We have a hire company lined up that rents machines to glazing firms, a different crew every week. They want a walk-behind glazing robot for outdoor work: one person drives it to the facade, with a boom and a vacuum lifter carrying the pane. Plan on 60 a year. The build cost has to stay around €40,000, bought parts included.

It must handle a 1,000 kg pane close in and 280 kg at full reach, and full reach has to be at least 2.1 m ahead of the front wheels. The middle of an upright pane has to get up to 3.8 m. Crews turn panes a quarter turn either way, and want a last sideways nudge of 40 mm each way without driving. Sometimes they work along a wall and need to present a pane to the side, up to 400 kg. With the lifter fitted it goes through a 1.5 m gate and onto a 4 m trailer bed, and it must weigh under 1.8 t. Expect grass, gravel, rain and short 8 % ramps with the full pane on.

One charge has to last a ten-hour day at a mean of 600 W, then refill in the 14 hours between shifts from a 230 V, 16 A site socket. The vacuum side follows EN 13155: it holds twice the load, and one vacuum failure mustn't drop the pane. If the power dies, nothing rolls or sinks. You know our shop: steel fabrication with some turning. The press brake takes 2 m lengths, and there's no money for moulds or casting patterns.

---

## A tonne ahead of the front wheels

x runs forward from the steering axis and the front axle is at 1,800 mm. Three cases size the machine:

- **Boom in:** the cup faces are at x = 2,781, or 0.98 m ahead of the axle. The pane's moment is 1,000 × 0.98 = 980 kg m.
- **Boom out:** 1,660 mm further, 280 × 2.64 = 740 kg m.
- **Pane pushed against the building:** the controller limits the head's moment to 6,000 N m.

Twelve 25 mm steel plates over the rear wheels, about 400 kg, balance the pane. They sit some 1.75 m behind the front axle and give about 700 kg m. The batteries lie low in the tub and add to that.

## Reach that still fits the trailer

| Choice | Sized at the brief's limits | Verdict |
|---|---|---|
| Rigid boom | 2.1 m past the tyres makes the machine 4.8 m long | too long for the trailer |
| One sliding section | 1,349 mm of stroke leaves 306 mm between pads; 280 kg loads the front pad with 2,747 × 2,574 / 306 = 23 kN | heavy pads, much droop |
| **Two sliding sections, 830 mm each** | 826 mm between pads; 2,747 × 3,469 / 826 = 11.5 kN at the outer mouth; the full pane with the boom in gives more there, 9,810 × 2,639 / 1,656 = 15.6 kN | chosen |
| Powered steering | another actuator, valve and sensor | loses on cost |
| **Hand tiller on two close-set rear wheels** | turns 90° each way | chosen |

The outer and middle sections are each two folded S355 halves, under 1.8 m long, so they fit the press brake. The inner section is a 100 × 120 × 6 mm tube. With the full pane and the boom in, its moment at the front pads is 9,810 × 0.919 = 9.0 kN m. The section modulus is about 79,000 mm³, so the pane alone causes 114 MPa.

PA6 pads carry the sections. Steel keys hold each pad against drag, and shims set the play and take up wear.

## Force at each axis

Hydraulics serve the boom and head, because the pane alone asks 25.5 / 0.46 = 55 kN of the lift cylinder. One 8 l/min pump feeds all five functions, normally one at a time.

| Axis | Needs | Has |
|---|---|---|
| Lift, level | 25.5 kN m for the pane, plus the boom | 80 mm bore at 200 bar = 100 kN; × 0.46 m = 46 kN m |
| Lift, 55° | 15.8 kN m for the pane, plus the boom | 100.5 kN × 0.325 m = 32.7 kN m |
| Extension, 55° | 9,810 × sin 55° = 8 kN, plus friction and boom | 50 mm bore at 128 bar = 25 kN |
| Tilt | 9,810 × 0.536 = 5.3 kN m for an upright pane, plus the head | 15 kN m level; 5.9 at 80° down from the boom, where pane and head need an estimated 5.3 with the boom raised to 55° |
| Rotation | pane gripped off centre | 1,820 N m, or 185 mm off centre at 1,000 kg |
| Side shift | about 23 kN on the axle, 235 mm ahead of the bars, loads their bushes with some 50 kN in all; × 0.2 = 10 kN | 11 kN |
| Drive, 8 % ramp | 2,600 × 9.81 × 0.08 = 2.0 kN, plus rolling | 2 × 650 / 0.23 = 5.7 kN peak; 1.65 kN continuous |

The tilt cylinder works through two pairs of curved links, which give 124° of travel.  The head turns on a 60 mm 42CrMo4 spindle in two taper roller bearings, driven by a bought rack actuator. The spindle's end is 70 mm thick where it's welded to the fork. At the 6,000 N m limit, the 1.5 usual in lifting gear asks for 6,000,000 × 1.5 / 355 = 25,400 mm³; the weld, 12 mm deep, has 27,400. A 60 mm end has only 21,200 even if welded right through.

For the side shift, the axle cradle carries two 50 mm chromed bars that slide in bushes on the chassis, 50 mm each way.

## Holding glass

Each 400 mm cup is rated 7,500 N at 0.6 bar. At 0.7 bar, with friction of 0.5, it resists 7,500 × 0.7 / 0.6 × 0.5 = 4.4 kN of slip. Six cups give 26 kN, 2.7 times the pane's weight.

The two cups of each row are on different circuits, each with its own pump, check valve, reservoir and sensor. Below 0.7 bar in either, lifting and driving are blocked. The alarm has its own battery.

The spine is a 70 × 6 mm square tube. At the head's limit it sees 6,000,000 / 27,200 = 221 MPa against a yield of 355, which leaves a factor of 1.6. A 60 mm tube, with 18,700 mm³, would have only a tenth in hand. The yoke swings by hand about one of two pins to present a pane sideways.

## Standing still when the current fails

The transaxle's spring brake gives 25 × 50 / 0.23 = 5.4 kN at the tyres. Every boom and head cylinder has a holding valve. With a pane on, the drive only creeps at 0.3 m/s, so that a sudden stop lifts the rear wheels by no more than an estimated 10 mm on level ground. Two swing-out legs widen the stance to about 1.94 m between their feet.

## Ten hours from four blocks

The day takes 600 × 10 / 24 = 250 Ah. Four 12 V, 170 Ah deep-cycle AGM blocks give 340 Ah at the 20-hour rate. Lithium would cost more and take away part of 180 kg of useful ballast. The 30 A charger needs 250 × 1.1 / 30 = 9.2 h, plus its final stage.

## Pieces for a cut, fold and weld shop

Sixty a year doesn't repay patterns or moulds, so the structure is plate and tube.

| Pieces | Material | Process and what it asks |
|---|---|---|
| Tub, column, boom shells, cheeks, links | S355 | laser and brake; straight bends, bores finished after welding |
| Inner boom, legs, yoke | S355 tube | sawn; the yoke's spine and arms are joined through sleeves, and its crossbars are welded to the spine |
| Counterweights | S235, 25 mm | laser; grip slot and two peg holes |
| Box, nose, mudguards | S235; lid and tray DC01 | laser, folded or rolled |
| Steering post, stubs, hubs | S355 | turned; bevels for welds, shoulders for bearings |
| Hinge pins, spindle | 42CrMo4 | turned |
| Cup stems | C45 | turned |
| Boom pads, leg rollers | PA6 | pads milled, rollers turned |
| Pad shims, pipes | stainless 304 | laser; tube bending |

Cylinders, valves, transaxle, wheels, bearings, cups and electronics are bought, apart from a small driver board for the vacuum pumps and valves.

## Lines past five moving joints

Three sleeved bundles climb inside the column and loop round the boom pivot. Steel pipes run along the boom. A small energy chain feeds the first extension cylinder, and a larger one with an 85 mm bend radius carries the head's hoses and harness. Free loops cross the tilt and rotation.

## Assembly and yard service

1. Weld, bore and coat the frames; press in bushes and bearing cups.
2. Fit steering, cradle, axle, wheels, legs and counterweights.
3. Fit batteries, power pack and equipment box.
4. Nest and shim the boom on the bench, then pin it to the column with its lift cylinder.
5. Fit carrier, links, pipes, chains and yoke; fill, bleed and test.

The boom pads are re-shimmed with the boom assembled. The nose comes off with the wheels on. The outer batteries have to slide to the middle before they lift out, which is slower but leaves room for the brace that carries the column's moment into the tub.

## Check against the brief

| Target | Verdict |
|---|---|
| 1,000 kg in, 280 kg out | to be tested; estimated tipping loads 1,460 and 370 kg, and the added cups take about 40 off each |
| 2.1 m past the wheels | met, 2.41 m |
| Pane centre at 3.8 m | met for panes up to 280 kg, 4.3 m; a 1,000 kg pane, with the boom in, gets to 2.96 m; question for the buyer: must heavier panes go to 3.8 m too? With the boom at 55° and 1.02 m out, 1,000 kg would stand 0.58 m ahead of the axle, against 0.98 m with the boom level and in, so the limiter could allow it once pads and side stability are tested there |
| Quarter turn; 40 mm nudge | travel met, 90° and 50 mm each way; the nudge under a full pane is missed until stronger tyres are found, as a front tyre then carries about 1,290 of its 1,250 kg; its force, about 10 of 11 kN, is to be tested |
| 400 kg to the side | to be tested for side stability; rotation is blocked while swung |
| 1.5 m gate | met, 1,350 mm over the cups |
| 4 m trailer bed | met, 3,468 mm |
| Under 1.8 t | to be weighed on the first one; specified at 1,480 kg, but my piece-by-piece estimate is nearer 1,610, and some 1,690 with the added cups (40 kg) and blocks of 23 % more capacity (0.23 × 180 = 41 kg) |
| 8 % ramp, full pane | drive force met for short climbs, on peak torque; facing downhill is missed for now: a front tyre then comes close to its 1,250 kg, and a sudden stop takes it past that and lifts the rear wheels further than on level ground, so the controller must creep slower downhill, at a speed still to be found by test |
| Grass, gravel, rain | not shown; the continuous 1.65 kN is 6.5 % of the loaded weight, so the rolling drag with the full pane has to be measured on both grounds; the box and the tub's deck need a spray test |
| Ten hours, 14 h recharge | missed once the blocks age; about 79 % discharge with new blocks at 25 °C and 11 h to recharge; cold or old blocks stop sooner; to end at 80 % discharge when only 80 % of capacity is left takes 250 / 0.8 / 0.8 = 390 Ah at this rate, so larger blocks and more room in the tub; old blocks on a cold day are still to be tested |
| Twice the load | to be tested; 2.7 times with both circuits at a friction of 0.5, less on wet glass |
| One vacuum failure | to be tested; the worst cup carries an estimated 3.9 of 4.4 kN, so it starts to slip if wet glass gives a friction under 0.45; the six cups a circuit in the next row would bring that down to 0.22 |
| Each circuit alone at twice the load | missed above about 550 kg; a site that applies EN 13155 that way needs this limit; for 1,000 kg the yoke needs six cups a circuit (2 × 9.81 / 4.4 = 4.5, times 1.2 as the worst cup carries that much over the mean), more if wet glass tests below 0.5; twelve fit its 1,350 × 1,800 mm, but their weight, an estimated 40 kg more, costs tipping margin and must leave the head under 6,000 N m with the full pane |
| Nothing rolls or sinks | to be tested; spring brake, holding valves and check valves provide it |
| €40,000 | not costed; hand steering, hand yoke swing, AGM blocks and plate work serve it, but quotes for the bought parts and the shop's hours have to be added up before release |
| 60 a year, 2 m brake, no moulds | brake met, the longest fold is 1,790 of 2,000 mm; no moulds met, as none of the made pieces is moulded or cast; the shop's hours for 60 a year are still to be worked out |

Other weak spots:

- A front tyre carries an estimated 1,177 of its 1,250 kg, and about 1,290 with the full pane nudged 40 mm aside. In a sudden stop the front wheels, 805 mm apart, can carry all 2,700 kg, and with the full 50 mm of shift one takes 2,700 × (0.5 + 50 / 805) = 1,520. The tyres need a rating of 1,600 kg at the same diameter and a trial on grass, and the transaxle, sold for 2,500 kg, must bear the 2,700.
- With the boom level and in, the lower cups would meet the tyres at 44° of downward tilt, so the controller stops at 40°.
- With a pane and the boom out, the machine won't drive on into a slope over 3 %.

The model that follows doesn't have the added cups, the stronger tyres and transaxle, the slower downhill speed or the larger batteries with their room in the tub. These hold up its release.

design.py (build123d, millimetres) builds the pieces and their assembly, and ends with product, the parts list, where each made piece names the folder of its shop programs. Its other words: bodies: what moves as one, the first standing still; joins: how the copies of a body hold; joints: a tree, each at 0 in the pose drawn; stops: copies that meet at the end of a range; loops: pins that close a linkage; couples: gears, screws, belts and cables; rolls: how it runs on the floor; springs: their two ends; cables: drawn only; order: each copy with the way it comes from, and how far; show: about six seconds of the product at work; along: threaded on before the wire is fixed; yearly: how many are made in a year; spec: the ratings, loads, sizes and flows of such a product; drives: what moves each axis; tools: tool points with their payload; unit: two parts of one bought reducer or screw; tolerances: datums, sizes and fits that matter, by piece. Part 1 of 7:

FILE: design.py
"""Glazing robot with a hydraulic telescopic boom and a six-cup vacuum yoke. x points forward from the steering axis, y to the left, z up."""

import math

from build123d import *


FORK_PLAY = 1  # along the pin, of an eye in its welded and coated fork

# Wheels: 18 x 8.50-8 turf tyres, four bolts on a 100 circle, 60 pilot
WHEELBASE, WIDTH = 1800, 1020
TYRE_R, TYRE_W, TREAD_BLOCKS, TREAD_DEPTH = 230, 215, 36, 8
RIM_R, RIM_LIP_R, RIM_HALF = 101.5, 117, 95
DISC_AT, DISC_T, WHEEL_PCD, WHEEL_PILOT = 21, 5, 100, 60
FRONT_WHEEL_Y, REAR_WHEEL_Y = (WIDTH - TYRE_W) / 2, 142.5

# Tub
FLOOR_Z, FLOOR_T = 150, 10
TUB_Z = FLOOR_Z + FLOOR_T
TUB_HALF, TUB_CORNER, TUB_FRONT, TUB_TOE = 275, 535, 1497, 345
SILL_T, SILL_Z, SILL_END = 10, 305, (402, 111.4)
WALL_T, WALL_BEND, WALL_HALF, WALL_END, DECK_Z, DECK_T = 5, 16, 274, (400, 108.2), 542, 3
FRONT_T, FRONT_TOP, FRONT_EYE = 12, 500, (325, 335)
BULKHEAD_X, BULKHEAD_WINDOW, HOSE_WAY_Z = 1147, (0, 300), 500
BEARER_X, BEARER_W, BEARER_T, BEARER_HALF, BEARER_Z = (1175, 1472), 50, 10, 355, 362
TAB, TAB_T, REAR_TAB_ALONG, SIDE_TABS_X = 40, 8, 95, (748, 1115)
HATCH_AT, HATCH, HATCH_T, HATCH_KNOB_Y = 720, (280, 420), 10, 165
ISOLATOR = (1049, 350)
HOSE_ELBOWS, SENSOR_HOLE, BULKHEAD_THREAD = [(440, 495), (462, 475)], (445, 440), 14
EARTH_SCREW, CLIP_SCREWS = (845, 325), [(600, 325), (1102, 325)]
FRONT_WAY, FRONT_WAY_D = (0, 250), 80  # for the drive's cables and the shift hoses
KNEE_X, BRACE_T = 520, 15  # knees and brace lead the column's moment into the tub
BRACE_Z = DECK_Z - BRACE_T
BRACE_FRONT, BRACE_ARM_X, BRACE_TIP, BRACE_ARM_Y = 538, 700, 12, 185  # its arms run round the walls' bends and on along the walls
LEG_LEAD, TILLER_LEAD = (1340, 335), (70, -120)  # holes for cables

# Column: u forward from its front face, w along it from the top of the lower part
LEAN, COLUMN_TOP = 12, (320, 1000)
COLUMN_HALF, COLUMN_DEPTH, COLUMN_T, COLUMN_BEVEL, COLUMN_BEND = 105, 240, 8, 25, 10
COLUMN_FRONT_LONG, COLUMN_BACK_LONG, COLUMN_SEAM = 480, 450, -40
POST_HALF, POST_FRONT, POST_BACK, POST_HIGH = 70, -12, -180, 250
POST_FOOT, RIB_T = -230, 10  # the post passes the cap and stands on a rib behind the lift cylinder's foot
SHOULDER_T, SHOULDER_RISE = 4, 48
RATING_PLATE, RATING_PLATE_AT, COLUMN_SCREW = (94, 72), (-92, -46), (-213, -27)
CAP_HOSES = [(-208, -45), (-208, 0), (-208, 45)]
TAIL_X, TAIL_Z, TAIL_LOW, STEER_DECK_Z = -305, 714, 660, 500
WHEEL_ARCH = [(190, 490, 120), (TUB_TOE, 370, 60), (TUB_TOE, TUB_Z)]
NECK_T, NECK_LAND = 12, 8  # a doubler inside each shell, between the wheel arch and the brace; it leaves a land for its weld
NECK_LOW, NECK_FRONT, NECK_TOP, NECK_REAR = (400, 250), (470, 450), 640, (210, 570)
EYE_X = -262
PEGS, PEG_D = [(-176, 625), (122, 625)], 30
WEIGHT_T, WEIGHTS_A_SIDE = 25, 6
WEIGHT = [(-295, 716, 15), (-295, 435, 10), (-270, 435, 10), (-235, 478, 15), (-60, 487, 300), (150, 479, 120), (246, 433, 120), (296, 352, 40), (299, 330, 10),
          (378, 330, 15), (380, 542, 40), (347, 712, 15)]  # the wheel arch clears the tyres at full lock
WEIGHT_GRIP = (36, 682)

# Steering: a bearing 32011 low in the head tube and a 30209 high in it; a 32008 and a 30205 in each hub
# Pushed sideways at full lock, the tyres skid at 5.4 kN: the stubs then bear 120 MPa at their shoulders, and the post 165.
HEAD_TUBE_Z, HEAD_SHOULDERS, HEAD_TUBE_D = (480, 726), (516, 694), 105
# Catalogue sizes: bore, outside, width, cone's and cup's width, their corner radii, roller, rollers, raceway's and rollers' angle, apex, and from there to a roller
STEER_BEARING = (45, 85, 20.75, 19, 16, 1.5, 1.5, 9.4, 19, 14.931, 13.06, -129.426, 143.826)
LOW_STEER_BEARING = (55, 90, 23, 23, 17.5, 1.5, 1.5, 8.2, 24, 14.931, 13.427, -141.039, 156.116)
INNER_HUB_BEARING = (40, 68, 19, 19, 14.5, 1, 1, 6.6, 22, 13.856, 12.358, -114.304, 126.157)
HUB_BEARING = (25, 52, 16.25, 15, 13, 1, 1, 6.3, 16, 13.856, 11.921, -82.886, 93.196)
SPINDLE_BEARING = (60, 110, 23.75, 22, 19, 2, 1.5, 11.8, 19, 14.931, 13.126, -170.172, 187.151)
STEM, STEM_Z, STEER_LOCK = 60, (195, 440), 90
STEM_BORE_D, POST_SPIGOT, POST_COLLAR_D, STUB_D, SHOULDER_R = 25, 15, 70, 50, 1  # post and stubs have spigots in the stem
FINGER_Z, FINGER_T = 470, 8
STEER_STOP, STOP_PIN_D = (20, 66), 20
TILLER_HUB_Z, TILLER_NOTCH = (HEAD_SHOULDERS[1] + STEER_BEARING[2], 830), (-42, 782, 812)
TILLER_KEY, TILLER_KEY_Z, TILLER_KEY_SUNK, TILLER_KEY_TOP = (14, 9, 56), 785, 5.5, 26.3  # DIN 6885 key for a 45 shaft
STATION_AT, STATION, STATION_SCREWS, STATION_PAD_T = (-336, 1011), 68, [(-20, -27), (20, 27)], 6  # wired stop button on the tiller's left side
TILLER_T, TILLER_HALF = 8, 30
TILLER = [(20, 752, 4), (20, 828, 4), (-150, 830, 95), (-272, 1048, 105), (-468, 1048, 25), (-468, 985, 25), (-335, 978, 110), (-200, 752, 150)]
TILLER_WEB = [(-45, 788), (-175, 790), (-302, 1008), (-378, 1008)]
TILLER_BOLTS, TILLER_HEAD, CONSOLE, CONSOLE_SIZE = [(-404, 1016), (-444, 1016)], (-470, 1016), (-310, 1048), (160, 200)
HUB_Y, HUB_SHOULDERS, HUB_FLANGE_T = (100, 190), (130, 170.75), 15

# Side shift and drive axle
SHIFT, BAR_X, BAR_Z, BAR_D = 50, 1565, (200, 440), 50
BAR_GROUND, SHIFT_BUSH_D = BAR_D - 0.07, 55  # the chrome brings the bars up to f7
EAR_Y, EAR_T, CRADLE_Y, CRADLE_T = 165, 25, 245, 15
SHIFT_Z, SHIFT_PINS_Y, SHIFT_EYE_W, SHIFT_LUG_T = 320, (110, -215), 25, 10
SEAT_Z, SEAT_T, SEAT_BOLTS = 270, 12, [(WHEELBASE + x, s * 205) for x in (-45, 45) for s in (-1, 1)]
MOTOR_AT, GEARCASE_Y = (-39, 145), (-115, 35)
NOSE_HALF, NOSE_T, NOSE_REAR, NOSE_FRONT, NOSE_TOP, NOSE_LOW, NOSE_R = 280, 3, 1527, 1920, 618, 140, 260
NOSE_SCREWS = [(1548, 384), (1660, 468)]  # clear of the tyres, so that the nose comes off with the wheels on
MUDGUARD_R, MUDGUARD_W, MUDGUARD_ARC, MUDGUARD_FLAT = 256, 145, (77, 135), 58

# Support legs: their pins lean outward, so a spread leg slopes down to its roller
LEG_PIVOT, LEG_LEAN, LEG_SWING = (1270, 335, 242), 9, 90
LEG, LEG_LONG, LEG_TAIL, LEG_PLATE_T, LEG_BRACKET_T, LEG_LOCK_R = 60, 765, 42, 8, 12, 55
LEG_STOP, LEG_OVERTRAVEL, LEG_LOCK_HOLE = (50, 20), (0.7, 3), 12.5  # folded and spread, the lock drops in so many degrees before the leg meets its stop
LEG_BRACKET_Z, LEG_SWITCH = LEG / 2 + LEG_PLATE_T + FORK_PLAY / 2, (57, -25)
FOOT_X, FOOT_TRAVEL, FOOT_THREAD, FOOT_SWIVEL = -665, 120, 20, 12
ROLLER_D, ROLLER_W, ROLLER_GROOVE = 100, 75, (3, 2)

# Equipment box
BOX_X, BOX_HALF, BOX_Z, BOX_T = (1147, 1497), 365, (372, 722), 3
BOX_MID, BOX_LONG = sum(BOX_X) / 2, BOX_X[1] - BOX_X[0]
LID_T, LID_SKIRT, TRAY_HIGH, BOX_SIDE_SCREW_Z = 2, 26, 30, 682
LOCK_Z, LOCK_STUD_Y, LOCK_TRAVEL = 711, 22, 7
HINGE_AT, HINGE_Y, HINGE_STUD_Y, HINGE_STUD_Z, LEAF_T, LID_OPEN = (1135, 696), 220, 25, (-30, 17), 3, 80
BOX_WINDOW, SPLASH_X, SPLASH_HIGH = (420, 64), 1298, 90
BOX_BOLTS = [(x, s * 335) for x in BEARER_X for s in (-1, 1)]
BOX_SLOT = (44, 520)  # way for hoses and cables through its floor
INLET_AT = (-320, 578)
GAUGES, GAUGE_THREAD, ALARM_AT = [(120, 610), (195, 610)], 13.16, (35, 610)  # G1/4 gauges and the alarm face the operator from the box's back
BOX_EARTH, AERIAL_AT = (-320, 500), (1220, 650)
LID_PLAY, GASKET_T = 1.5, 3
PLATE_T, FOOT_T, HEAVY_FOOT_T = 8, 5, 6
PLATE_Z = BOX_Z[0] + BOX_T + PLATE_T
UNITS = {  # foot length and width, and places on the equipment plate
    "Traction inverter": (136, 180, [(1228, -232)]), "Pump controller": (136, 120, [(1228, -78)]), "Main contactor": (100, 60, [(1228, 16)]),
    "Fuse block": (120, 50, [(1228, 75)]), "Machine controller": (136, 110, [(1228, 160)]), "Valve bank": (130, 230, [(1420, -200)]),
    "Vacuum pump": (130, 76, [(1420, -38), (1420, 44)]), "Vacuum valve": (130, 36, [(1420, 106), (1420, 147)]), "Vacuum reservoir": (130, 70, [(1420, 205), (1420, 280)]),
}
BOARD, BOARD_AT, BOARD_HOLES, STANDOFF = (120, 80), (1228, 268), [(x, y) for x in (-55, 55) for y in (-35, 35)], 10
BOARD_T, BOARD_CORNER, BOARD_SUPPLY, BOARD_INPUTS, BOARD_OUTPUTS = 1.6, 3, (-42, -14), (20, -28), [(x, 28) for x in (-20, -1, 18, 37)]  # its plugs
BATTERY, BATTERY_POSTS = (336, 172, 280), (135, 55)  # 12 V 170 Ah deep-cycle AGM block with M8 inserts, as the Victron Super Cycle
BATTERY_ROW_X, BATTERY_PITCH = 719, BATTERY[1] + 0.5
BATTERIES = [(BATTERY_ROW_X, -BATTERY_PITCH, 0), (BATTERY_ROW_X, BATTERY_PITCH, 0), (BATTERY_ROW_X, 0, 180), (996, 0, 90)]
BATTERY_RODS = [(528, 0), (900, 0)]
PACK_AT, PACK_FEET = (1320, 0), [(x, y) for x in (-95, 95) for y in (-200, -70)]
CHARGER_AT, CHARGER_FEET = (1113, 0), [(0, -125), (0, 125)]

PIVOT, LIFT_FOOT, LIFT_EYE, LIFT_RANGE = (180, 1195), (402, 790), (1241, 1215), (-15, 55)
LIFT_EYE_W, LIFT_LUG_T, BOOM_LUG_X, DOUBLER_T = 60, 15, (-62, 72), 10
BOOM_Z, STROKE = 1365, 830
OUTER, OUTER_X = (156, 176, 6, 25), (45, 1828)  # width, height, wall, bevel
MIDDLE, MIDDLE_X = (127, 147, 5, 18), (110, 1900)
INNER, INNER_X = (100, 120, 6, 15), (175, 2075)  # width, height, wall, corner radius
BOOM_TOP, BOOM_LOW, BOOM_SIDE = BOOM_Z + OUTER[1] / 2, BOOM_Z - OUTER[1] / 2, OUTER[0] / 2
BOOM_EYE_W = OUTER[0] - 2 * LIFT_LUG_T - FORK_PLAY  # the lift cylinder's upper lugs stand in line with the boom's webs
PAD, PAD_HOLES, PAD_SCREW_HOLE, PAD_HEAD_HOLE = (50, 80, 7), 27, 10.5, 20.5
SEAM_GROOVE = (16, 2.5)  # clears the shells' seams, whose root and bead are kept within 12 x 2
PAD_KEY, PAD_KEY_T, PAD_KEY_R, PAD_KEY_PLAY = 20, 5, 3, 0.15
PAD_SHIM_T = 1.25  # one under each key, chosen from 0.75 to 2 for 0.25 of play a side and made up as the pads wear; a pad is changed at 1 of wear
MOUTH_X, MOUTH_T, BOOM_SCREWS = (1779, OUTER_X[1]), 6, [(626, 1318), (966, 1318)]
OUTER_PAD_X, MIDDLE_PAD_X, TAIL_PAD = 1798, 1862, 32
TAIL_FRAME_T, TAIL_FRAME_STEP, TAIL_WINDOW_R = 10, 2, 20  # the step round the frame takes its weld
HEEL_T, HEEL = 10, [(112, 1348, 8), (112, 1140, 45), (205, 1106, 70), (490, 1295, 20), (490, 1348, 20)]
HEEL_WEB = ((305, 1187), (440, BOOM_LOW))
RAM_Y, RAM_Z, RAM_EYE_W, RAM_LUG_T = 38, 1490, 50, 12
RAM_REAR_X, RAM_COLLAR_X, RAM_HEAD_X, COLLAR_X = 431, 1860, 1925, (1835, 1885)
RAM_FLANGE = (15, 66, 74)  # the second cylinder's: thick, wide, high
RAM_FLANGE_BOLTS = [(RAM_Y + y, RAM_Z + z) for y in (-26, 26) for z in (-30, 30)]
SADDLE_T, TOWER_AT, TOWER_FEET = 10, (368, 22), 35
PIPE_D, PIPE_BEND, PIPE_PITCH, CLAMP_T = 10, 20, 20, 14.5
BOOM_CLAMPS = [(x, 1393, 0) for x in (200, 956, 1342)]
BOOM_PIPES = [[(120, 1403), (1443, 1403), (1443, 1294)], [(165, 1383), (1423, 1383), (1423, 1336)]]  # the ends are staggered, which leaves room for the spanner
HOSE_BRACKET_X, HOSE_BRACKET_T, BRACKET_HOSES = 166, 6, [(y, z) for y in (-30, 0, 30) for z in (17, 47)]
BIG_CHAIN = dict(y=149, wide=86, high=32, bend=(265, 1497), radius=85, upper=1510, lower=1100, link=36, travel=2 * STROKE)
SMALL_CHAIN = dict(y=-136, wide=40, high=25, bend=(578, 1338), radius=56, upper=690, lower=1290, link=22, travel=STROKE)
CHAIN_REST_X, CHAIN_REST_FEET, CHAIN_REST_Z, CHAIN_POSTS_X = 950, 44, RAM_Z + 42, (760, 1190)
HEEL_SCREWS, LENGTH_SENSOR = [(190, 1252), (190, 1330)], (1560, 1365)
ANGLE_SENSOR_PITCH = math.dist(*HEEL_SCREWS)

# Head. With the boom level and in, the lower cups would reach the front tyres at 44 degrees of downward tilt: the controller stops them at 40, until the boom is raised or run out.
CHEEK_Y, CHEEK_T = 75, 20
PACKER, PACKER_STOCK = (160, 80), 30  # welded to the inner boom, then faced to the cheeks' inner width within +0.3
WIRE_ANCHOR_X, WIRE_Y = 1923, 108  # for the length encoder's wire, which is 310 out with the boom in and 1970 at full reach
TILT_PIN, TILT_BASE, ROCKER_PIN, KNEE_PIN, LUG_PIN, TILT_RANGE = (2245, 1325), (1466, 1686), (2095, 1444), (2141, 1707), (2337, 1458), (-44, 80)
LINK_W, LINK_T, LINK_Y, LINK_BOW, ROCKER_BOWS, KNEE_R = 52, 15, 42, 28, (44, 32), 30
ROCKER_Y, ROCKER_HUB_HALF, LUG_HALF = LINK_Y + LINK_T + FORK_PLAY / 2, CHEEK_Y - 2, LINK_Y - 2
TRUNNION_D, BLOCK, BLOCK_T, BLOCK_SCREWS = 40, (88, 80), 15, [(x, z) for x in (-32, 32) for z in (-27, 27)]
BLOCK_COUNTERBORE = (18, 9)  # the screws' heads lie low, so that the swung yoke's knob passes over them as the head tilts
DOWEL, DOWEL_HOLE, DOWEL_DEEP, BLOCK_DOWELS = (8, 24), 7.98, 14, [(-32, 0), (32, 0)]
CHEEK_PIPE_LINE = [(1510, 1598), (1510, 1668), (1645, 1668), (1962, 1528), (1962, 1367), (2160, 1367), (2160, 1275)]
CHEEK_CLAMPS = [(1595, 1668, 0), (1866, 1570.4, -23.83), (1962, 1445, 90), (2050, 1367, 0)]
RED_DROP_X, CHEEK_PIPE_STARTS_Z, CHEEK_SPARE_HOLE = 2124, (1565, 1608), (1530, 1668)

# Rotator and yoke: x from the tilt pin
HOUSING_D, HOUSING_X, HOUSING_SHOULDERS, COVER_T = 140, (-85, 200), (-40, 171), 3
SPINDLE_D, SPINDLE_WASHER_T, KEY = 60, 10, (18, 11, 70)  # DIN 6885 key
SPINDLE_HEAD, SPINDLE_HEAD_R = 70, 2  # the end that is welded into the fork, and the fillet behind it
GEAR_X, PINION_R, RACK_Y, RACK_HALF, TURN = (200, 280), 45, 57, 265, 90
GEAR_SCREWS, COVER_SCREWS, SCREW_CIRCLE = (90, 135, 180, 225, 270), (30, 150, 270), 125
GEAR_DOWELS = [(a + b) / 2 for a, b in zip(GEAR_SCREWS, GEAR_SCREWS[1:])]  # they carry the rotator's torque
FORK_X, FORK_T, FORK_EAR_T, SWING_X, SWING_Y, SWING_EAR_R, SWING_PARK = 282, 20, 15, 326, 140, 24, 45
SWING_LOCK_GRIP = 120  # the lock pin's balls come out clear under the welded fork
TUBE, SLEEVE, TUBE_WALL, TUBE_R, HUB_EAR_T = 50, 60, 4, 8, 12
SLEEVE_PLAY = (SLEEVE - TUBE) / 2 - TUBE_WALL
SPINE_TUBE, SPINE_WALL, SPINE_R, SPINE_SLEEVE = 70, 6, 12, 80
SPINE_X, SPINE_HALF, ROW_Z, ROW_Y, ARM_Y = 381, 700, 652, 398, 475
CROSSBAR_X, HUB_LONG, SOCKET_LONG, HOLDER_LONG = SPINE_X + (SPINE_TUBE + TUBE) / 2, 130, 60, 90
CUP_D, CUP_X, CUP_DEEP, CUP_TRAVEL, CUP_GROOVES = 400, 536, 60, 6, 18
GUIDE_D, GUIDE_FRONT, GUIDE_LONG, STEM_D, STEM_BORE = 35, 470, (70, 125), 24, 10
SPRING_SEAT, STEM_THREAD, STEM_PITCH, SPRING_D, SPRING_WIRE = 18, 20, 1.5, 35, 2.5
INDEX_PITCH, INDEX_D = 100, 7.5  # the knobs' points drop into holes in the bars' rear corners

UP, DOWN, FORE, AFT, LEFT, RIGHT = (0, 0, 1), (0, 0, -1), (1, 0, 0), (-1, 0, 0), (0, 1, 0), (0, -1, 0)
SIDES = (-1, 1)
PITCH = {3: 0.5, 4: 0.7, 5: 0.8, 6: 1, 8: 1.25, 10: 1.5, 12: 1.75, 16: 2, 20: 2.5}
ON_FACE = (Align.CENTER, Align.CENTER, Align.MIN)
UNDER_FACE = (Align.CENTER, Align.CENTER, Align.MAX)


# ---------------------------------------------------------------- drawing aids

def polar(radius, degrees, centre=(0, 0)):
    return centre[0] + radius * math.cos(math.radians(degrees)), centre[1] + radius * math.sin(math.radians(degrees))


def bearing_to(a, b):
    return math.degrees(math.atan2(b[1] - a[1], b[0] - a[0]))


def turned_about(point, centre, degrees):
    return polar(math.dist(point, centre), bearing_to(centre, point) + degrees, centre)


def relative(corners, origin):
    return [(c[0] - origin[0], c[1] - origin[1], *c[2:]) for c in corners]


def both_sides(corners):
    """An outline that is symmetric about its first axis, from its upper half."""
    return [*corners, *((c[0], -c[1], *c[2:]) for c in corners[::-1])]


def column_x(u, z):
    return COLUMN_TOP[0] + u / math.cos(math.radians(LEAN)) + (COLUMN_TOP[1] - z) * math.tan(math.radians(LEAN))


def in_column(corners):
    """Corners given by x and z, as u and w."""
    return [(*turned_about(c[:2], (0, 0), -LEAN), *c[2:]) for c in relative(corners, COLUMN_TOP)]


def on_column(u, w):
    x, z = turned_about((u, w), (0, 0), LEAN)
    return COLUMN_TOP[0] + x, COLUMN_TOP[1] + z


def around(before, centre, radius, after):
    """Two rounded corners that lead an outline from one point round a pin to the next."""
    hand = math.copysign(1, math.sin(math.radians(bearing_to(centre, after) - bearing_to(before, centre))))
    enter = bearing_to(centre, before) + hand * math.degrees(math.acos(radius / math.dist(before[:2], centre)))
    leave = bearing_to(centre, after) - hand * math.degrees(math.acos(radius / math.dist(after[:2], centre)))
    sweep_angle = hand * ((hand * (leave - enter)) % 360)
    return [(*polar(radius / math.cos(math.radians(sweep_angle / 4)), enter + sweep_angle * k, centre), radius) for k in (0.25, 0.75)]


def beside(line, distance):
    """The line that runs to the left of a line of corners."""
    ways = [bearing_to(a, b) for a, b in zip(line, line[1:])]
    turns = [(a, (b - a + 180) % 360 - 180) for a, b in zip([ways[0], *ways], [*ways, ways[-1]])]
    return [polar(distance / math.cos(math.radians(turn / 2)), way + turn / 2 + 90, p) for p, (way, turn) in zip(line, turns)]


class Outline(BaseSketchObject):
    """A polygon; a third number rounds that corner."""

    def __init__(self, corners, mode=Mode.ADD):
        if sum(a[0] * b[1] - a[1] * b[0] for a, b in zip(corners, [*corners[1:], corners[0]])) < 0:
            corners = corners[::-1]
        rounds = []
        for before, corner, after in zip([corners[-1], *corners], corners, [*corners[1:], corners[0]]):
            point, radius = Vector(corner[:2]), corner[2] if len(corner) > 2 else 0
            a, b = (Vector(before[:2]) - point).normalized(), (Vector(after[:2]) - point).normalized()
            half = math.radians(a.get_angle(b)) / 2
            setback = radius / math.tan(half) if radius else 0
            crown = point + (a + b).normalized() * (radius / math.sin(half) - radius) if radius else None
            rounds.append((point + a * setback, crown, point + b * setback))
        edges = []
        for (start, crown, end), following in zip(rounds, [*rounds[1:], rounds[0]]):
            if crown is not None:
                edges.append(Edge.make_three_point_arc(start, crown, end))
            if (following[0] - end).length > 1e-6:
                edges.append(Edge.make_line(end, following[0]))
        super().__init__(Face(Wire(edges)), mode=mode)


class Strip(Outline):
    """The section of a bent sheet that lies to the left of a line, with one inside radius."""

    def __init__(self, line, thickness, radius, mode=Mode.ADD):
        lefts = [math.sin(math.radians(bearing_to(b, c) - bearing_to(a, b))) > 0 for a, b, c in zip(line, line[1:], line[2:])]
        near = [0, *(radius + thickness * left for left in lefts), 0]
        far = [0, *(radius + thickness * (not left) for left in lefts), 0]
        super().__init__([(*p, r) for p, r in zip(line, near)] + [(*p, r) for p, r in zip(beside(line, thickness), far)][::-1], mode)


def at(point, way=UP):
    """The place at a point whose z points that way."""
    return Plane(point, z_dir=way).location


def across(point, y, way=None):
    """The place at x and z, y from the middle, whose z points outward."""
    return at((point[0], y, point[1]), way or (0, math.copysign(1, y), 0))


def aimed(start, toward, y=0):
    """The place at a pin whose x points at another pin."""
    return Pos(start[0], y, start[1]) * Rot(0, -bearing_to(start, toward), 0)


def along_link(point, start, toward):
    """A point in the frame of a link that is aimed from one pin at another."""
    return polar(math.dist(start, point), bearing_to(start, point) - bearing_to(start, toward))


def holes(d, *spots):
    with Locations(*spots):
        Circle(d / 2, mode=Mode.SUBTRACT)


def drilled(d, depth, *mouths):
    with Locations(*mouths):
        Cylinder(d / 2, depth, align=UNDER_FACE, mode=Mode.SUBTRACT)


def tapped(size, depth, *mouths):
    """A blind thread, with the core hole three pitches deeper."""
    drilled(size, depth, *mouths)
    drilled(round(size - PITCH[size] + 0.001, 1), depth + 3 * PITCH[size], *mouths)


def block(x, y, z, mode=Mode.ADD):
    with Locations((sum(x) / 2, sum(y) / 2, sum(z) / 2)):
        Box(abs(x[1] - x[0]), abs(y[1] - y[0]), abs(z[1] - z[0]), mode=mode)


def rod(d, start, end, mode=Mode.ADD):
    way = Vector(end) - Vector(start)
    with Locations(at(start, way)):
        Cylinder(d / 2, way.length, align=ON_FACE, mode=mode)


def steps(start, *rounds, inside=False, lead=1):
    """A turned contour as (diameter, z), from pairs of diameter and end; both ends have a lead-in."""
    points = [p for (d, end), begin in zip(rounds, [start, *(r[1] for r in rounds)]) for p in ((d, begin), (d, end))]
    (d0, z0), (d1, z1), change = points[0], points[-1], 2 * lead * (1 if inside else -1)
    return [(d0 + change, z0), (d0, z0 + lead), *points[1:-1], (d1, z1 - lead), (d1 + change, z1)]


class Contour(Outline):
    """Half the section of a round piece."""

    def __init__(self, outside, inside=()):
        inside = inside or [(0, outside[0][1]), (0, outside[-1][1])]
        super().__init__([(p[0] / 2, *p[1:]) for p in (*outside, *inside[::-1])])


def lift_length(degrees):
    return math.dist(LIFT_FOOT, turned_about(LIFT_EYE, PIVOT, degrees))


def tilt_length(degrees):
    lug, rocker, link = turned_about(LUG_PIN, TILT_PIN, -degrees), math.dist(ROCKER_PIN, KNEE_PIN), math.dist(KNEE_PIN, LUG_PIN)
    span = math.dist(ROCKER_PIN, lug)
    opening = math.degrees(math.acos((rocker**2 + span**2 - link**2) / (2 * rocker * span)))
    return math.dist(TILT_BASE, polar(rocker, bearing_to(ROCKER_PIN, lug) + opening, ROCKER_PIN))


def leg_bracket_reach(z):
    """How far the tub's side lies from a leg's pin, at a height along the pin."""
    return (LEG_PIVOT[1] - TUB_HALF + z * math.sin(math.radians(LEG_LEAN))) / math.cos(math.radians(LEG_LEAN))


def unit_feet(length, width):
    return [(s * (length / 2 - 8), s * (width / 2 - 8)) for s in SIDES]


# Turned contours. Pins are of quenched and tempered bar, f7 in H7 holes, with an M8 thread for the keeper washer. The other end has a head,
# or on the boom a welded flag, which is screwed down so that the pin turns in its bushes only. The flags are on the left side
PINS = {  # diameter, length under the head
    "Pivot pin": (40, OUTER[0] + 2 * HEEL_T), "Lift pin": (30, LIFT_EYE_W + FORK_PLAY + 2 * LIFT_LUG_T), "Boom lug pin": (30, OUTER[0]), "Head pin": (25, 2 * (CHEEK_Y + CHEEK_T)),
    "Knee pin": (35, 2 * (ROCKER_Y + LINK_T)), "Link pin": (25, 2 * (LINK_Y + LINK_T)), "Extension pin": (20, RAM_EYE_W + FORK_PLAY + 2 * RAM_LUG_T), "Leg pin": (25, 2 * (LEG_BRACKET_Z + LEG_BRACKET_T)),
    "Shift pin": (20, SHIFT_EYE_W + FORK_PLAY + 2 * SHIFT_LUG_T), "Swing pin": (20, SLEEVE + 2 * (HUB_EAR_T + FORK_EAR_T) + FORK_PLAY),
}
FLAGGED = ("Pivot pin", "Lift pin", "Boom lug pin", "Head pin", "Knee pin", "Link pin")
PIN_THREAD, KEEPER_T, FLAG_T, FLAG_SPIGOT, FLAG_REACH = 18, 6, 6, 20, 38
FLAG_WAYS = {PIVOT: 90, LIFT_FOOT: LEAN - 110, LIFT_EYE: 90, TILT_BASE: 23, ROCKER_PIN: 180, (RAM_HEAD_X, RAM_Z): -90,
             KNEE_PIN: bearing_to(KNEE_PIN, ROCKER_PIN) - 27, LUG_PIN: bearing_to(LUG_PIN, KNEE_PIN) - 18}
FLAG_SCREWS = {pin: polar(FLAG_REACH, way, pin) for pin, way in FLAG_WAYS.items()}
PIN_CONTOURS = {name: steps(-FLAG_T, (FLAG_SPIGOT, 0), (d - 0.04, length)) if name in FLAGGED else steps(-5, (d + 10, 0), (d - 0.04, length)) for name, (d, length) in PINS.items()}
# The cups of the taper bearings are pressed in, and the cones slide on. Each end washer is bolted down on a pack of shims, which sets the pair to 0.02 to 0.08 of end float.
BEARING_GRIP, CONE_PLAY = 0.02, 0.02
SHIMS = {"Steering shims": (30, 42, 2), "Hub shims": (16, 22, 1), "Spindle shims": (45, 55, 1), "Trunnion shims": (26, 37, 2)}  # DIN 988: bore, outside, pack
WELD_BEVEL, STUB_BEVEL = 12, 8  # post, spindle and stubs are bevelled, and their welds fill the bevels flush
PIVOT_HALF = BOOM_SIDE - 2.5  # leaves room for the flanges of the bushes
PIVOT_BOSS = steps(-PIVOT_HALF, (70, PIVOT_HALF)), steps(-PIVOT_HALF, (44, PIVOT_HALF), inside=True)
ROCKER_HUB = steps(-ROCKER_HUB_HALF, (44, ROCKER_HUB_HALF)), steps(-ROCKER_HUB_HALF, (28, 17 - ROCKER_HUB_HALF), (26, ROCKER_HUB_HALF - 17), (28, ROCKER_HUB_HALF), inside=True)
LUG_BOSS = steps(-LUG_HALF, (44, LUG_HALF)), steps(-LUG_HALF, (28, LUG_HALF), inside=True)
HEAD_TUBE = (steps(HEAD_TUBE_Z[0], (HEAD_TUBE_D, HEAD_TUBE_Z[1])),
             steps(HEAD_TUBE_Z[0], (LOW_STEER_BEARING[1] - BEARING_GRIP, HEAD_SHOULDERS[0]), (78, HEAD_SHOULDERS[1]), (STEER_BEARING[1] - BEARING_GRIP, HEAD_TUBE_Z[1]), inside=True))


def bearing_seats(collar, shoulder, large, taper, small, end):
    """A shaft from its seal's collar on: a filleted shoulder, the large bearing's seat, a taper, and the small bearing's seat."""
    d, seat_end = large[0] - CONE_PLAY, shoulder + large[2] + 1
    return [(collar, shoulder - 1.5), (collar - 2, shoulder), (d, shoulder, SHOULDER_R), (d, seat_end), (small[0] - CONE_PLAY, seat_end + taper), *steps(0, (small[0] - CONE_PLAY, end))[2:]]


STEERING_POST = [*steps(STEM_Z[1] - POST_SPIGOT, (STEM_BORE_D - 0.1, STEM_Z[1]))[:2], (STEM_BORE_D - 0.1, STEM_Z[1]), (STEM - 2 * WELD_BEVEL, STEM_Z[1]), (STEM, STEM_Z[1] + WELD_BEVEL),
                 (STEM, FINGER_Z + FINGER_T), (POST_COLLAR_D, FINGER_Z + FINGER_T),
                 *bearing_seats(POST_COLLAR_D, HEAD_SHOULDERS[0] - LOW_STEER_BEARING[2], LOW_STEER_BEARING, 100, STEER_BEARING, TILLER_HUB_Z[1] - SHIMS["Steering shims"][2])]
TILLER_HUB = steps(TILLER_HUB_Z[0], (2 * TILLER_HALF, TILLER_HUB_Z[1])), steps(TILLER_HUB_Z[0], (45, TILLER_HUB_Z[1]), inside=True)
STUB_AXLE = [*steps(2, (STEM_BORE_D - 0.1, STEM / 2))[:2], (STEM_BORE_D - 0.1, STEM / 2), (STUB_D - 2 * STUB_BEVEL, STEM / 2), (STUB_D, STEM / 2 + STUB_BEVEL),
             *bearing_seats(STUB_D, HUB_SHOULDERS[0] - INNER_HUB_BEARING[2], INNER_HUB_BEARING, 35, HUB_BEARING, HUB_SHOULDERS[1] + HUB_BEARING[2] - SHIMS["Hub shims"][2])]
REAR_HUB = (steps(HUB_Y[0], (82, REAR_WHEEL_Y + DISC_AT - HUB_FLANGE_T), (130, REAR_WHEEL_Y + DISC_AT), (WHEEL_PILOT, HUB_Y[1])),
            steps(HUB_Y[0], (INNER_HUB_BEARING[1] - BEARING_GRIP, HUB_SHOULDERS[0]), (60, HUB_SHOULDERS[0] + 15), (45, HUB_SHOULDERS[1]), (HUB_BEARING[1] - BEARING_GRIP, HUB_Y[1]), inside=True))
ROLLER_AXLE = steps(-10, (19.9, 0), (30, ROLLER_W - 7.5))
ROLLER = steps(0, (ROLLER_D, ROLLER_W), lead=5), steps(0, (30.5, ROLLER_W - 8.5), (44, ROLLER_W), inside=True)
HOUSING = steps(HOUSING_X[0], (HOUSING_D, HOUSING_X[1])), steps(HOUSING_X[0], (110 - BEARING_GRIP, HOUSING_SHOULDERS[0]), (102, HOUSING_SHOULDERS[1]), (110 - BEARING_GRIP, HOUSING_X[1]), inside=True)
SPINDLE_END = FORK_X + FORK_T - 1
SPINDLE = [*steps(HOUSING_SHOULDERS[0] - SPINDLE_BEARING[2] + SHIMS["Spindle shims"][2], (SPINDLE_D - CONE_PLAY, SPINDLE_END))[:2], (SPINDLE_D - CONE_PLAY, FORK_X + SPINDLE_HEAD_R, SPINDLE_HEAD_R), (SPINDLE_HEAD, FORK_X + SPINDLE_HEAD_R),
           (SPINDLE_HEAD, SPINDLE_END - WELD_BEVEL), (SPINDLE_HEAD - 2 * WELD_BEVEL, SPINDLE_END)]
TRUNNION_END = CHEEK_Y + CHEEK_T + BLOCK_T + 2 + FORK_PLAY / 2  # under the keeper; its shims, 0.5 to 4.5, take up the plates' tolerances and leave 0.5 of float a side
TRUNNION = steps(HOUSING_D / 2 - 17, (24.95, HOUSING_D / 2), (TRUNNION_D - 0.04, TRUNNION_END - SHIMS["Trunnion shims"][2]))
BAR_HALF = CRADLE_Y + CRADLE_T - 0.25
SHIFT_BAR = [(BAR_GROUND - 0.8, -BAR_HALF), (BAR_GROUND, 1.5 - BAR_HALF), (BAR_GROUND, BAR_HALF - 1.5), (BAR_GROUND - 0.8, BAR_HALF)]
WALL_SLANT = bearing_to(WALL_END, (TUB_CORNER, WALL_HALF))
REAR_TAB = polar(WALL_T + TAB / 2, WALL_SLANT - 90, polar(REAR_TAB_ALONG, WALL_SLANT, WALL_END))
DECK_KNOBS = [(x, s * y) for x, y in (REAR_TAB, *((x, WALL_HALF - WALL_T - TAB / 2) for x in SIDE_TABS_X)) for s in SIDES]
KNEE_CORNER = on_column(COLUMN_SEAM, -COLUMN_FRONT_LONG)
KNEE_TOP = [KNEE_CORNER, polar((BRACE_Z - KNEE_CORNER[1]) / math.sin(math.radians(LEAN)), LEAN, KNEE_CORNER)]  # under the end of the column's front
COLUMN = Pos(COLUMN_TOP[0], 0, COLUMN_TOP[1]) * Rot(0, -LEAN, 0)
HEAD = Pos(TILT_PIN[0], 0, TILT_PIN[1])
ALONG_X = Rot(0, 90, 0)


# ---------------------------------------------------------------- chassis

def make_tub_floor():
    with BuildPart() as floor:
        with BuildSketch():
            Outline(both_sides([(TUB_TOE, COLUMN_HALF), (SILL_END[0] - 5, COLUMN_HALF), (TUB_CORNER, TUB_HALF, 20), (TUB_FRONT, TUB_HALF)]))
            holes(8, *BATTERY_RODS, *((PACK_AT[0] + x, y) for x, y in PACK_FEET), *((CHARGER_AT[0], y) for _, y in CHARGER_FEET))
            holes(16, (450, 0), (1470, 0))  # drains
        extrude(amount=FLOOR_T)
    return floor.part


def make_tub_sill():
    with BuildPart() as sill:
        with BuildSketch():
            Strip([(TUB_FRONT, TUB_HALF), (TUB_CORNER, TUB_HALF), SILL_END], SILL_T, 12)
        extrude(amount=(SILL_Z - TUB_Z) / 2, both=True)
    return sill.part


def make_tub_wall_left():
    with BuildPart() as wall:
        with BuildSketch():
            Strip([(TUB_FRONT, WALL_HALF), (TUB_CORNER, WALL_HALF), WALL_END], WALL_T, WALL_BEND)
        extrude(amount=DECK_Z - SILL_Z)
        block((BULKHEAD_X, TUB_FRONT), (0, TUB_HALF), (BEARER_Z - SILL_Z, DECK_Z), Mode.SUBTRACT)
        drilled(10, WALL_T, across((LEG_LEAD[0], LEG_LEAD[1] - SILL_Z), WALL_HALF))
    return wall.part


def slant_hole(x, z):
    """The mouth of a hole in the slanted rear of the right wall; its x points up."""
    y = WALL_END[1] + (x - WALL_END[0]) * math.tan(math.radians(WALL_SLANT))
    return Plane((x, -y, z), UP, (*polar(1, -90 - WALL_SLANT), 0)).location


def make_tub_wall_right():
    with BuildPart() as wall:
        add(make_tub_wall_left().mirror(Plane.XZ))
        x, z = ISOLATOR[0], ISOLATOR[1] - SILL_Z
        drilled(40, WALL_T, across((x, z), -WALL_HALF))
        drilled(5, WALL_T, *(across((x + s * 29, z), -WALL_HALF) for s in SIDES), *(across(p, -WALL_HALF) for p in relative([EARTH_SCREW, *CLIP_SCREWS], (0, SILL_Z))))
        drilled(BULKHEAD_THREAD + 0.5, WALL_T, *(slant_hole(x, z - SILL_Z) for x, z in HOSE_ELBOWS))
        drilled(10, WALL_T, slant_hole(SENSOR_HOLE[0], SENSOR_HOLE[1] - SILL_Z))
    return wall.part


def make_front_wall():
    y, z = FRONT_EYE
    with BuildPart() as wall:
        with BuildSketch(Plane.YZ):
            edge = [(TUB_HALF, FLOOR_Z), (TUB_HALF, z - 80), *around((TUB_HALF, z - 80), FRONT_EYE, 36, (TUB_HALF, z + 36)), (TUB_HALF, z + 36), (TUB_HALF, FRONT_TOP, 20)]
            Outline([*edge, *((-c[0], *c[1:]) for c in edge[::-1])])
            holes(36, (y, z), (-y, z))  # lifting eyes
            holes(FRONT_WAY_D, FRONT_WAY)
        extrude(amount=FRONT_T)
    return wall.part


def make_bulkhead():
    with BuildPart() as bulkhead:
        with BuildSketch(Plane.YZ):
            edge = [(TUB_HALF - SILL_T, TUB_Z), (TUB_HALF - SILL_T, SILL_Z), (WALL_HALF - WALL_T, SILL_Z), (WALL_HALF - WALL_T, DECK_Z), (225, DECK_Z), (225, HOSE_WAY_Z - 35, 20)]
            Outline([*edge, *((-c[0], *c[1:]) for c in edge[::-1])])
            with Locations(BULKHEAD_WINDOW):
                RectangleRounded(480, 100, 30, mode=Mode.SUBTRACT)
        extrude(amount=-WALL_T)
    return bulkhead.part


def make_box_bearer():
    with BuildPart() as bearer:
        with BuildSketch():
            RectangleRounded(BEARER_W, 2 * BEARER_HALF, 6)
            holes(8, *((0, y) for _, y in BOX_BOLTS[:2]))
        extrude(amount=BEARER_T)
    return bearer.part


def make_bearer_gusset():
    with BuildPart() as gusset:
        with BuildSketch(Plane.YZ):
            Outline([(0, 0), (0, -52), (10, -52), (75, -10), (75, 0)])
        extrude(amount=4, both=True)
    return gusset.part


def make_deck_tab():
    with BuildPart() as tab:
        with BuildSketch():
            Outline([(-TAB / 2, -TAB / 2, 8), (TAB / 2, -TAB / 2, 8), (TAB / 2, TAB / 2), (-TAB / 2, TAB / 2)])
            holes(5, (0, 0))
        extrude(amount=-TAB_T)
    return tab.part


def make_column_knee():
    with BuildPart() as knee:
        with BuildSketch(Plane.XZ):
            Outline([(column_x(COLUMN_SEAM, TUB_Z), TUB_Z), (KNEE_X, TUB_Z), (KNEE_X, BRACE_Z), *KNEE_TOP[::-1]])
        extrude(amount=COLUMN_T / 2, both=True)
    return knee.part


def make_neck_doubler():  # laps the seam between shell and knee, and is welded all round
    rear, bend, _ = beside([corner[:2] for corner in WHEEL_ARCH], NECK_LAND)
    toe = TUB_TOE + COLUMN_T
    with BuildPart() as doubler:
        with BuildSketch(Plane.XZ):
            Outline([(toe, NECK_LOW[1]), (toe, bend[1], WHEEL_ARCH[1][2] + NECK_LAND), (*polar(20, bearing_to(rear, bend), rear), 20), (*NECK_REAR, 40),
                     (column_x(COLUMN_SEAM, NECK_TOP), NECK_TOP, 15), (*KNEE_CORNER, 6), KNEE_TOP[1], (NECK_FRONT[0], BRACE_Z), (*NECK_FRONT, 30), (*NECK_LOW, 15)])
        extrude(amount=NECK_T / 2, both=True)
    return doubler.part

def make_tub_brace():  # fits round the column's front, and is notched for the battery clamp
    wall_end, bend, arm = beside([WALL_END, (TUB_CORNER, WALL_HALF), (BRACE_ARM_X, WALL_HALF)], -WALL_T)
    nose = [(column_x(0, BRACE_Z), COLUMN_HALF - COLUMN_BEVEL), (column_x(-COLUMN_BEVEL, BRACE_Z), COLUMN_HALF)]
    with BuildPart() as brace:
        with BuildSketch():
            Outline(both_sides([*nose, wall_end, (*bend, WALL_BEND), arm, (arm[0], arm[1] - BRACE_TIP, 6), (BRACE_FRONT, BRACE_ARM_Y, 80), (BRACE_FRONT, 110, 100), (BATTERY_RODS[0][0] - 24, 30, 40)]))
            holes(5, *DECK_KNOBS[:2])
        extrude(amount=BRACE_T)
    return brace.part


def make_roller_guard():
    slant = bearing_to(SILL_END, (TUB_CORNER, TUB_HALF))
    with BuildPart() as guard:
        with BuildSketch():
            Outline([polar(20, slant, SILL_END), polar(190, slant, SILL_END), (505, 290, 10), (polar(20, slant, SILL_END)[0], 290, 15)])
        extrude(amount=4, both=True)
    return guard.part


def make_column_shell_left():
    """Half of the lower column, with the side of the rear deck."""
    side = [(5, 0), (-COLUMN_DEPTH, 0),
            *in_column([(column_x(-COLUMN_DEPTH, TAIL_Z), TAIL_Z), (TAIL_X, TAIL_Z), (TAIL_X, TAIL_LOW - 20, 30), (-130, 490, 40),
                        *WHEEL_ARCH, (column_x(COLUMN_SEAM, TUB_Z), TUB_Z)]), (COLUMN_SEAM, -COLUMN_FRONT_LONG), (5, -COLUMN_FRONT_LONG)]
    with BuildPart() as shell:
        with BuildSketch(Plane.XY.offset(10)):
            Strip([(0, 0), (0, COLUMN_HALF - COLUMN_BEVEL), (-COLUMN_BEVEL, COLUMN_HALF), (-800, COLUMN_HALF)], COLUMN_T, COLUMN_BEND)
        extrude(amount=-950)
        with BuildSketch(Plane.XZ):
            Outline(side)
            holes(PEG_D + 0.4, *in_column(PEGS))
        extrude(amount=-COLUMN_HALF, mode=Mode.INTERSECT)
    return shell.part


def make_column_shell_right():
    with BuildPart() as shell:
        add(make_column_shell_left().mirror(Plane.XZ))
        drilled(5, COLUMN_T, across(COLUMN_SCREW, -COLUMN_HALF))
    return shell.part


def make_column_back():
    with BuildPart() as back:
        with BuildSketch(Plane.YZ):
            Rectangle(2 * (COLUMN_HALF - COLUMN_T), COLUMN_BACK_LONG, align=(Align.CENTER, Align.MAX))
            holes(18, TILLER_LEAD)
        extrude(amount=COLUMN_T)
    return back.part


def make_column_cap():
    with BuildPart() as cap:
        with BuildSketch():
            Outline(both_sides([(-COLUMN_DEPTH, COLUMN_HALF), (-COLUMN_BEVEL, COLUMN_HALF, 18), (0, COLUMN_HALF - COLUMN_BEVEL, 18)]))
            Outline(both_sides([(POST_BACK - 0.2, POST_HALF + 0.2), (POST_FRONT - COLUMN_BEVEL, POST_HALF + 0.2, 17), (POST_FRONT + 0.2, POST_HALF - COLUMN_BEVEL, 17)]), mode=Mode.SUBTRACT)
            holes(36, *CAP_HOSES)
        extrude(amount=COLUMN_T)
    return cap.part


def make_column_rib():
    with BuildPart() as rib:
        with BuildSketch():
            Outline(both_sides([(POST_BACK - 6, COLUMN_HALF - COLUMN_T), (-COLUMN_BEVEL - 10, COLUMN_HALF - COLUMN_T), (-COLUMN_T, COLUMN_HALF - COLUMN_BEVEL - 10)]))
            holes(40, ((POST_FRONT + POST_BACK) / 2, 0))  # drain
        extrude(amount=-RIB_T)
    return rib.part


def make_post_shell_left():
    """Half of the upper column."""
    seam = POST_FRONT - COLUMN_BEVEL - 10
    with BuildPart() as shell:
        with BuildSketch(Plane.XY.offset(POST_FOOT)):
            Strip([(POST_FRONT, 0), (POST_FRONT, POST_HALF - COLUMN_BEVEL), (POST_FRONT - COLUMN_BEVEL, POST_HALF), (POST_BACK, POST_HALF)], COLUMN_T, COLUMN_BEND)
        extrude(amount=300 - POST_FOOT)
        with BuildSketch(Plane.XZ):
            Outline([(0, POST_FOOT), (0, POST_HIGH), (seam, POST_HIGH), (-70, 284, 30), (-130, 284, 40), (POST_BACK, 215, 40), (POST_BACK, POST_FOOT)])
            holes(70.4, *in_column([PIVOT]))
        extrude(amount=-POST_HALF, mode=Mode.INTERSECT)
    return shell.part


def make_post_shell_right():
    with BuildPart() as shell:
        add(make_post_shell_left().mirror(Plane.XZ))
    return shell.part


def make_post_back():
    with BuildPart() as back:
        with BuildSketch(Plane.YZ):
            Rectangle(2 * (POST_HALF - COLUMN_T), 193 - POST_FOOT, align=(Align.CENTER, Align.MIN))
        extrude(amount=COLUMN_T)
    return back.part


def shoulder_facets():
    """The inner faces of the plates that lead from the column's cap up to the post, on the left side."""
    side, low, high = COLUMN_HALF - SHOULDER_T, COLUMN_T, COLUMN_T + SHOULDER_RISE
    bevel = COLUMN_BEVEL - SHOULDER_T * (2 - math.sqrt(2))
    front_low, side_low = (-SHOULDER_T, side - bevel, low), (-SHOULDER_T - bevel, side, low)
    front_high, side_high = (POST_FRONT, POST_HALF - COLUMN_BEVEL, high), (POST_FRONT - COLUMN_BEVEL, POST_HALF, high)
    return {"Column shoulder": [side_low, (POST_BACK, side, low), (POST_BACK, POST_HALF, high), side_high],
            "Corner shoulder": [front_low, side_low, side_high, front_high],
            "Front shoulder": [(front_low[0], -front_low[1], low), front_low, front_high, (POST_FRONT, -front_high[1], high)]}


def shoulder_plane(name):
    a, b, c, _ = map(Vector, shoulder_facets()[name])
    return Plane(a, b - a, (b - a).cross(c - b))


def make_shoulder(name):
    plane = shoulder_plane(name)
    with BuildPart() as shoulder:
        with BuildSketch():
            Outline([tuple(plane.to_local_coords(Vector(c)))[:2] for c in shoulder_facets()[name]])
        extrude(amount=SHOULDER_T)
    return shoulder.part


def make_rating_plate():
    with BuildPart() as plate:
        with BuildSketch():
            RectangleRounded(*RATING_PLATE, 3)
        extrude(amount=1)
    return plate.part


def make_pivot_boss():
    with BuildPart() as boss:
        with BuildSketch(Plane.XZ):
            Contour(*PIVOT_BOSS)
        revolve(axis=Axis.Z)
    return boss.part


def make_lift_foot_lug():
    pin = in_column([LIFT_FOOT])[0]
    top, low = (0, pin[1] + 75), (16, pin[1] - 170)
    with BuildPart() as lug:
        with BuildSketch(Plane.XZ):
            Outline([top, (0, low[1] - 15), (*low, 10), *around(low, pin, 35, top)])
            holes(30, pin)
            holes(8, *in_column([FLAG_SCREWS[LIFT_FOOT]]))
        extrude(amount=LIFT_LUG_T / 2, both=True)
    return lug.part


def make_rear_deck():
    with BuildPart() as deck:
        with BuildSketch():
            Outline(both_sides([(TAIL_X, COLUMN_HALF, 4), (column_x(-COLUMN_DEPTH, TAIL_Z + COLUMN_T), COLUMN_HALF)]))
            holes(HEAD_TUBE_D + 0.4, (0, 0))
        extrude(amount=COLUMN_T)
    return deck.part


def make_steering_deck():
    with BuildPart() as deck:
        with BuildSketch():
            Outline(both_sides([(-110, COLUMN_HALF - COLUMN_T), (165, COLUMN_HALF - COLUMN_T)]))
            holes(HEAD_TUBE_D + 0.4, (0, 0))
            holes(STOP_PIN_D + 0.3, *((STEER_STOP[0], s * STEER_STOP[1]) for s in SIDES))
        extrude(amount=COLUMN_T)
    return deck.part


def make_tail_plate():
    with BuildPart() as plate:
        with BuildSketch(Plane.YZ):
            Rectangle(2 * (COLUMN_HALF - COLUMN_T), TAIL_Z - TAIL_LOW, align=(Align.CENTER, Align.MIN))
        extrude(amount=COLUMN_T)
    return plate.part


def make_toe_plate():
    with BuildPart() as plate:
        with BuildSketch(Plane.YZ):
            Rectangle(2 * (COLUMN_HALF - COLUMN_T), 180, align=(Align.CENTER, Align.MIN))
        extrude(amount=COLUMN_T)
    return plate.part


def make_lifting_eye():
    with BuildPart() as eye:
        with BuildSketch(Plane.XZ):
            Outline([(-40, 0), (40, 0), *around((40, 0), (0, 38), 28, (-40, 0))])
            holes(28, (0, 38))
        extrude(amount=6, both=True)
    return eye.part


def make_head_tube():
    with BuildPart() as tube:
        with BuildSketch(Plane.XZ):
            Contour(*HEAD_TUBE)
        revolve(axis=Axis.Z)
    return tube.part


def make_steering_stop_pin():
    with BuildPart() as pin:
        Cylinder(STOP_PIN_D / 2, STEER_DECK_Z + COLUMN_T - FINGER_Z, align=ON_FACE)
    return pin.part


PEG_HALF = COLUMN_HALF + WEIGHTS_A_SIDE * WEIGHT_T - 1


def make_weight_peg():
    with BuildPart() as peg:
        Cylinder(PEG_D / 2, 2 * PEG_HALF)
        tapped(12, 24, at((0, 0, PEG_HALF)), at((0, 0, -PEG_HALF), DOWN))
    return peg.part


def make_counterweight():
    with BuildPart() as weight:
        with BuildSketch(Plane.XZ):
            Outline(WEIGHT)
            holes(PEG_D + 1.5, *PEGS)
            with Locations(WEIGHT_GRIP):
                SlotOverall(145, 28, mode=Mode.SUBTRACT)
        extrude(amount=WEIGHT_T / 2, both=True)
    return weight.part


def make_deck_cover():
    with BuildPart() as cover:
        with BuildSketch():
            front = column_x(0, DECK_Z) + 2
            Outline(both_sides([(front, 82), (WALL_END[0] - 4, COLUMN_HALF + 2), (TUB_CORNER, TUB_HALF, 20), (BULKHEAD_X - 1, TUB_HALF, 3)]))
            holes(6, *DECK_KNOBS)
            holes(8.7, *((HATCH_AT, s * HATCH_KNOB_Y) for s in SIDES))
            with Locations((HATCH_AT, 0)):
                RectangleRounded(HATCH[0] - 50, 2 * HATCH_KNOB_Y - 50, 20, mode=Mode.SUBTRACT)
        extrude(amount=DECK_T)
    return cover.part


def make_deck_hatch():
    with BuildPart() as hatch:
        with BuildSketch():
            RectangleRounded(*HATCH, 25)
            holes(10, *((0, s * HATCH_KNOB_Y) for s in SIDES))
        extrude(amount=HATCH_T)
    return hatch.part
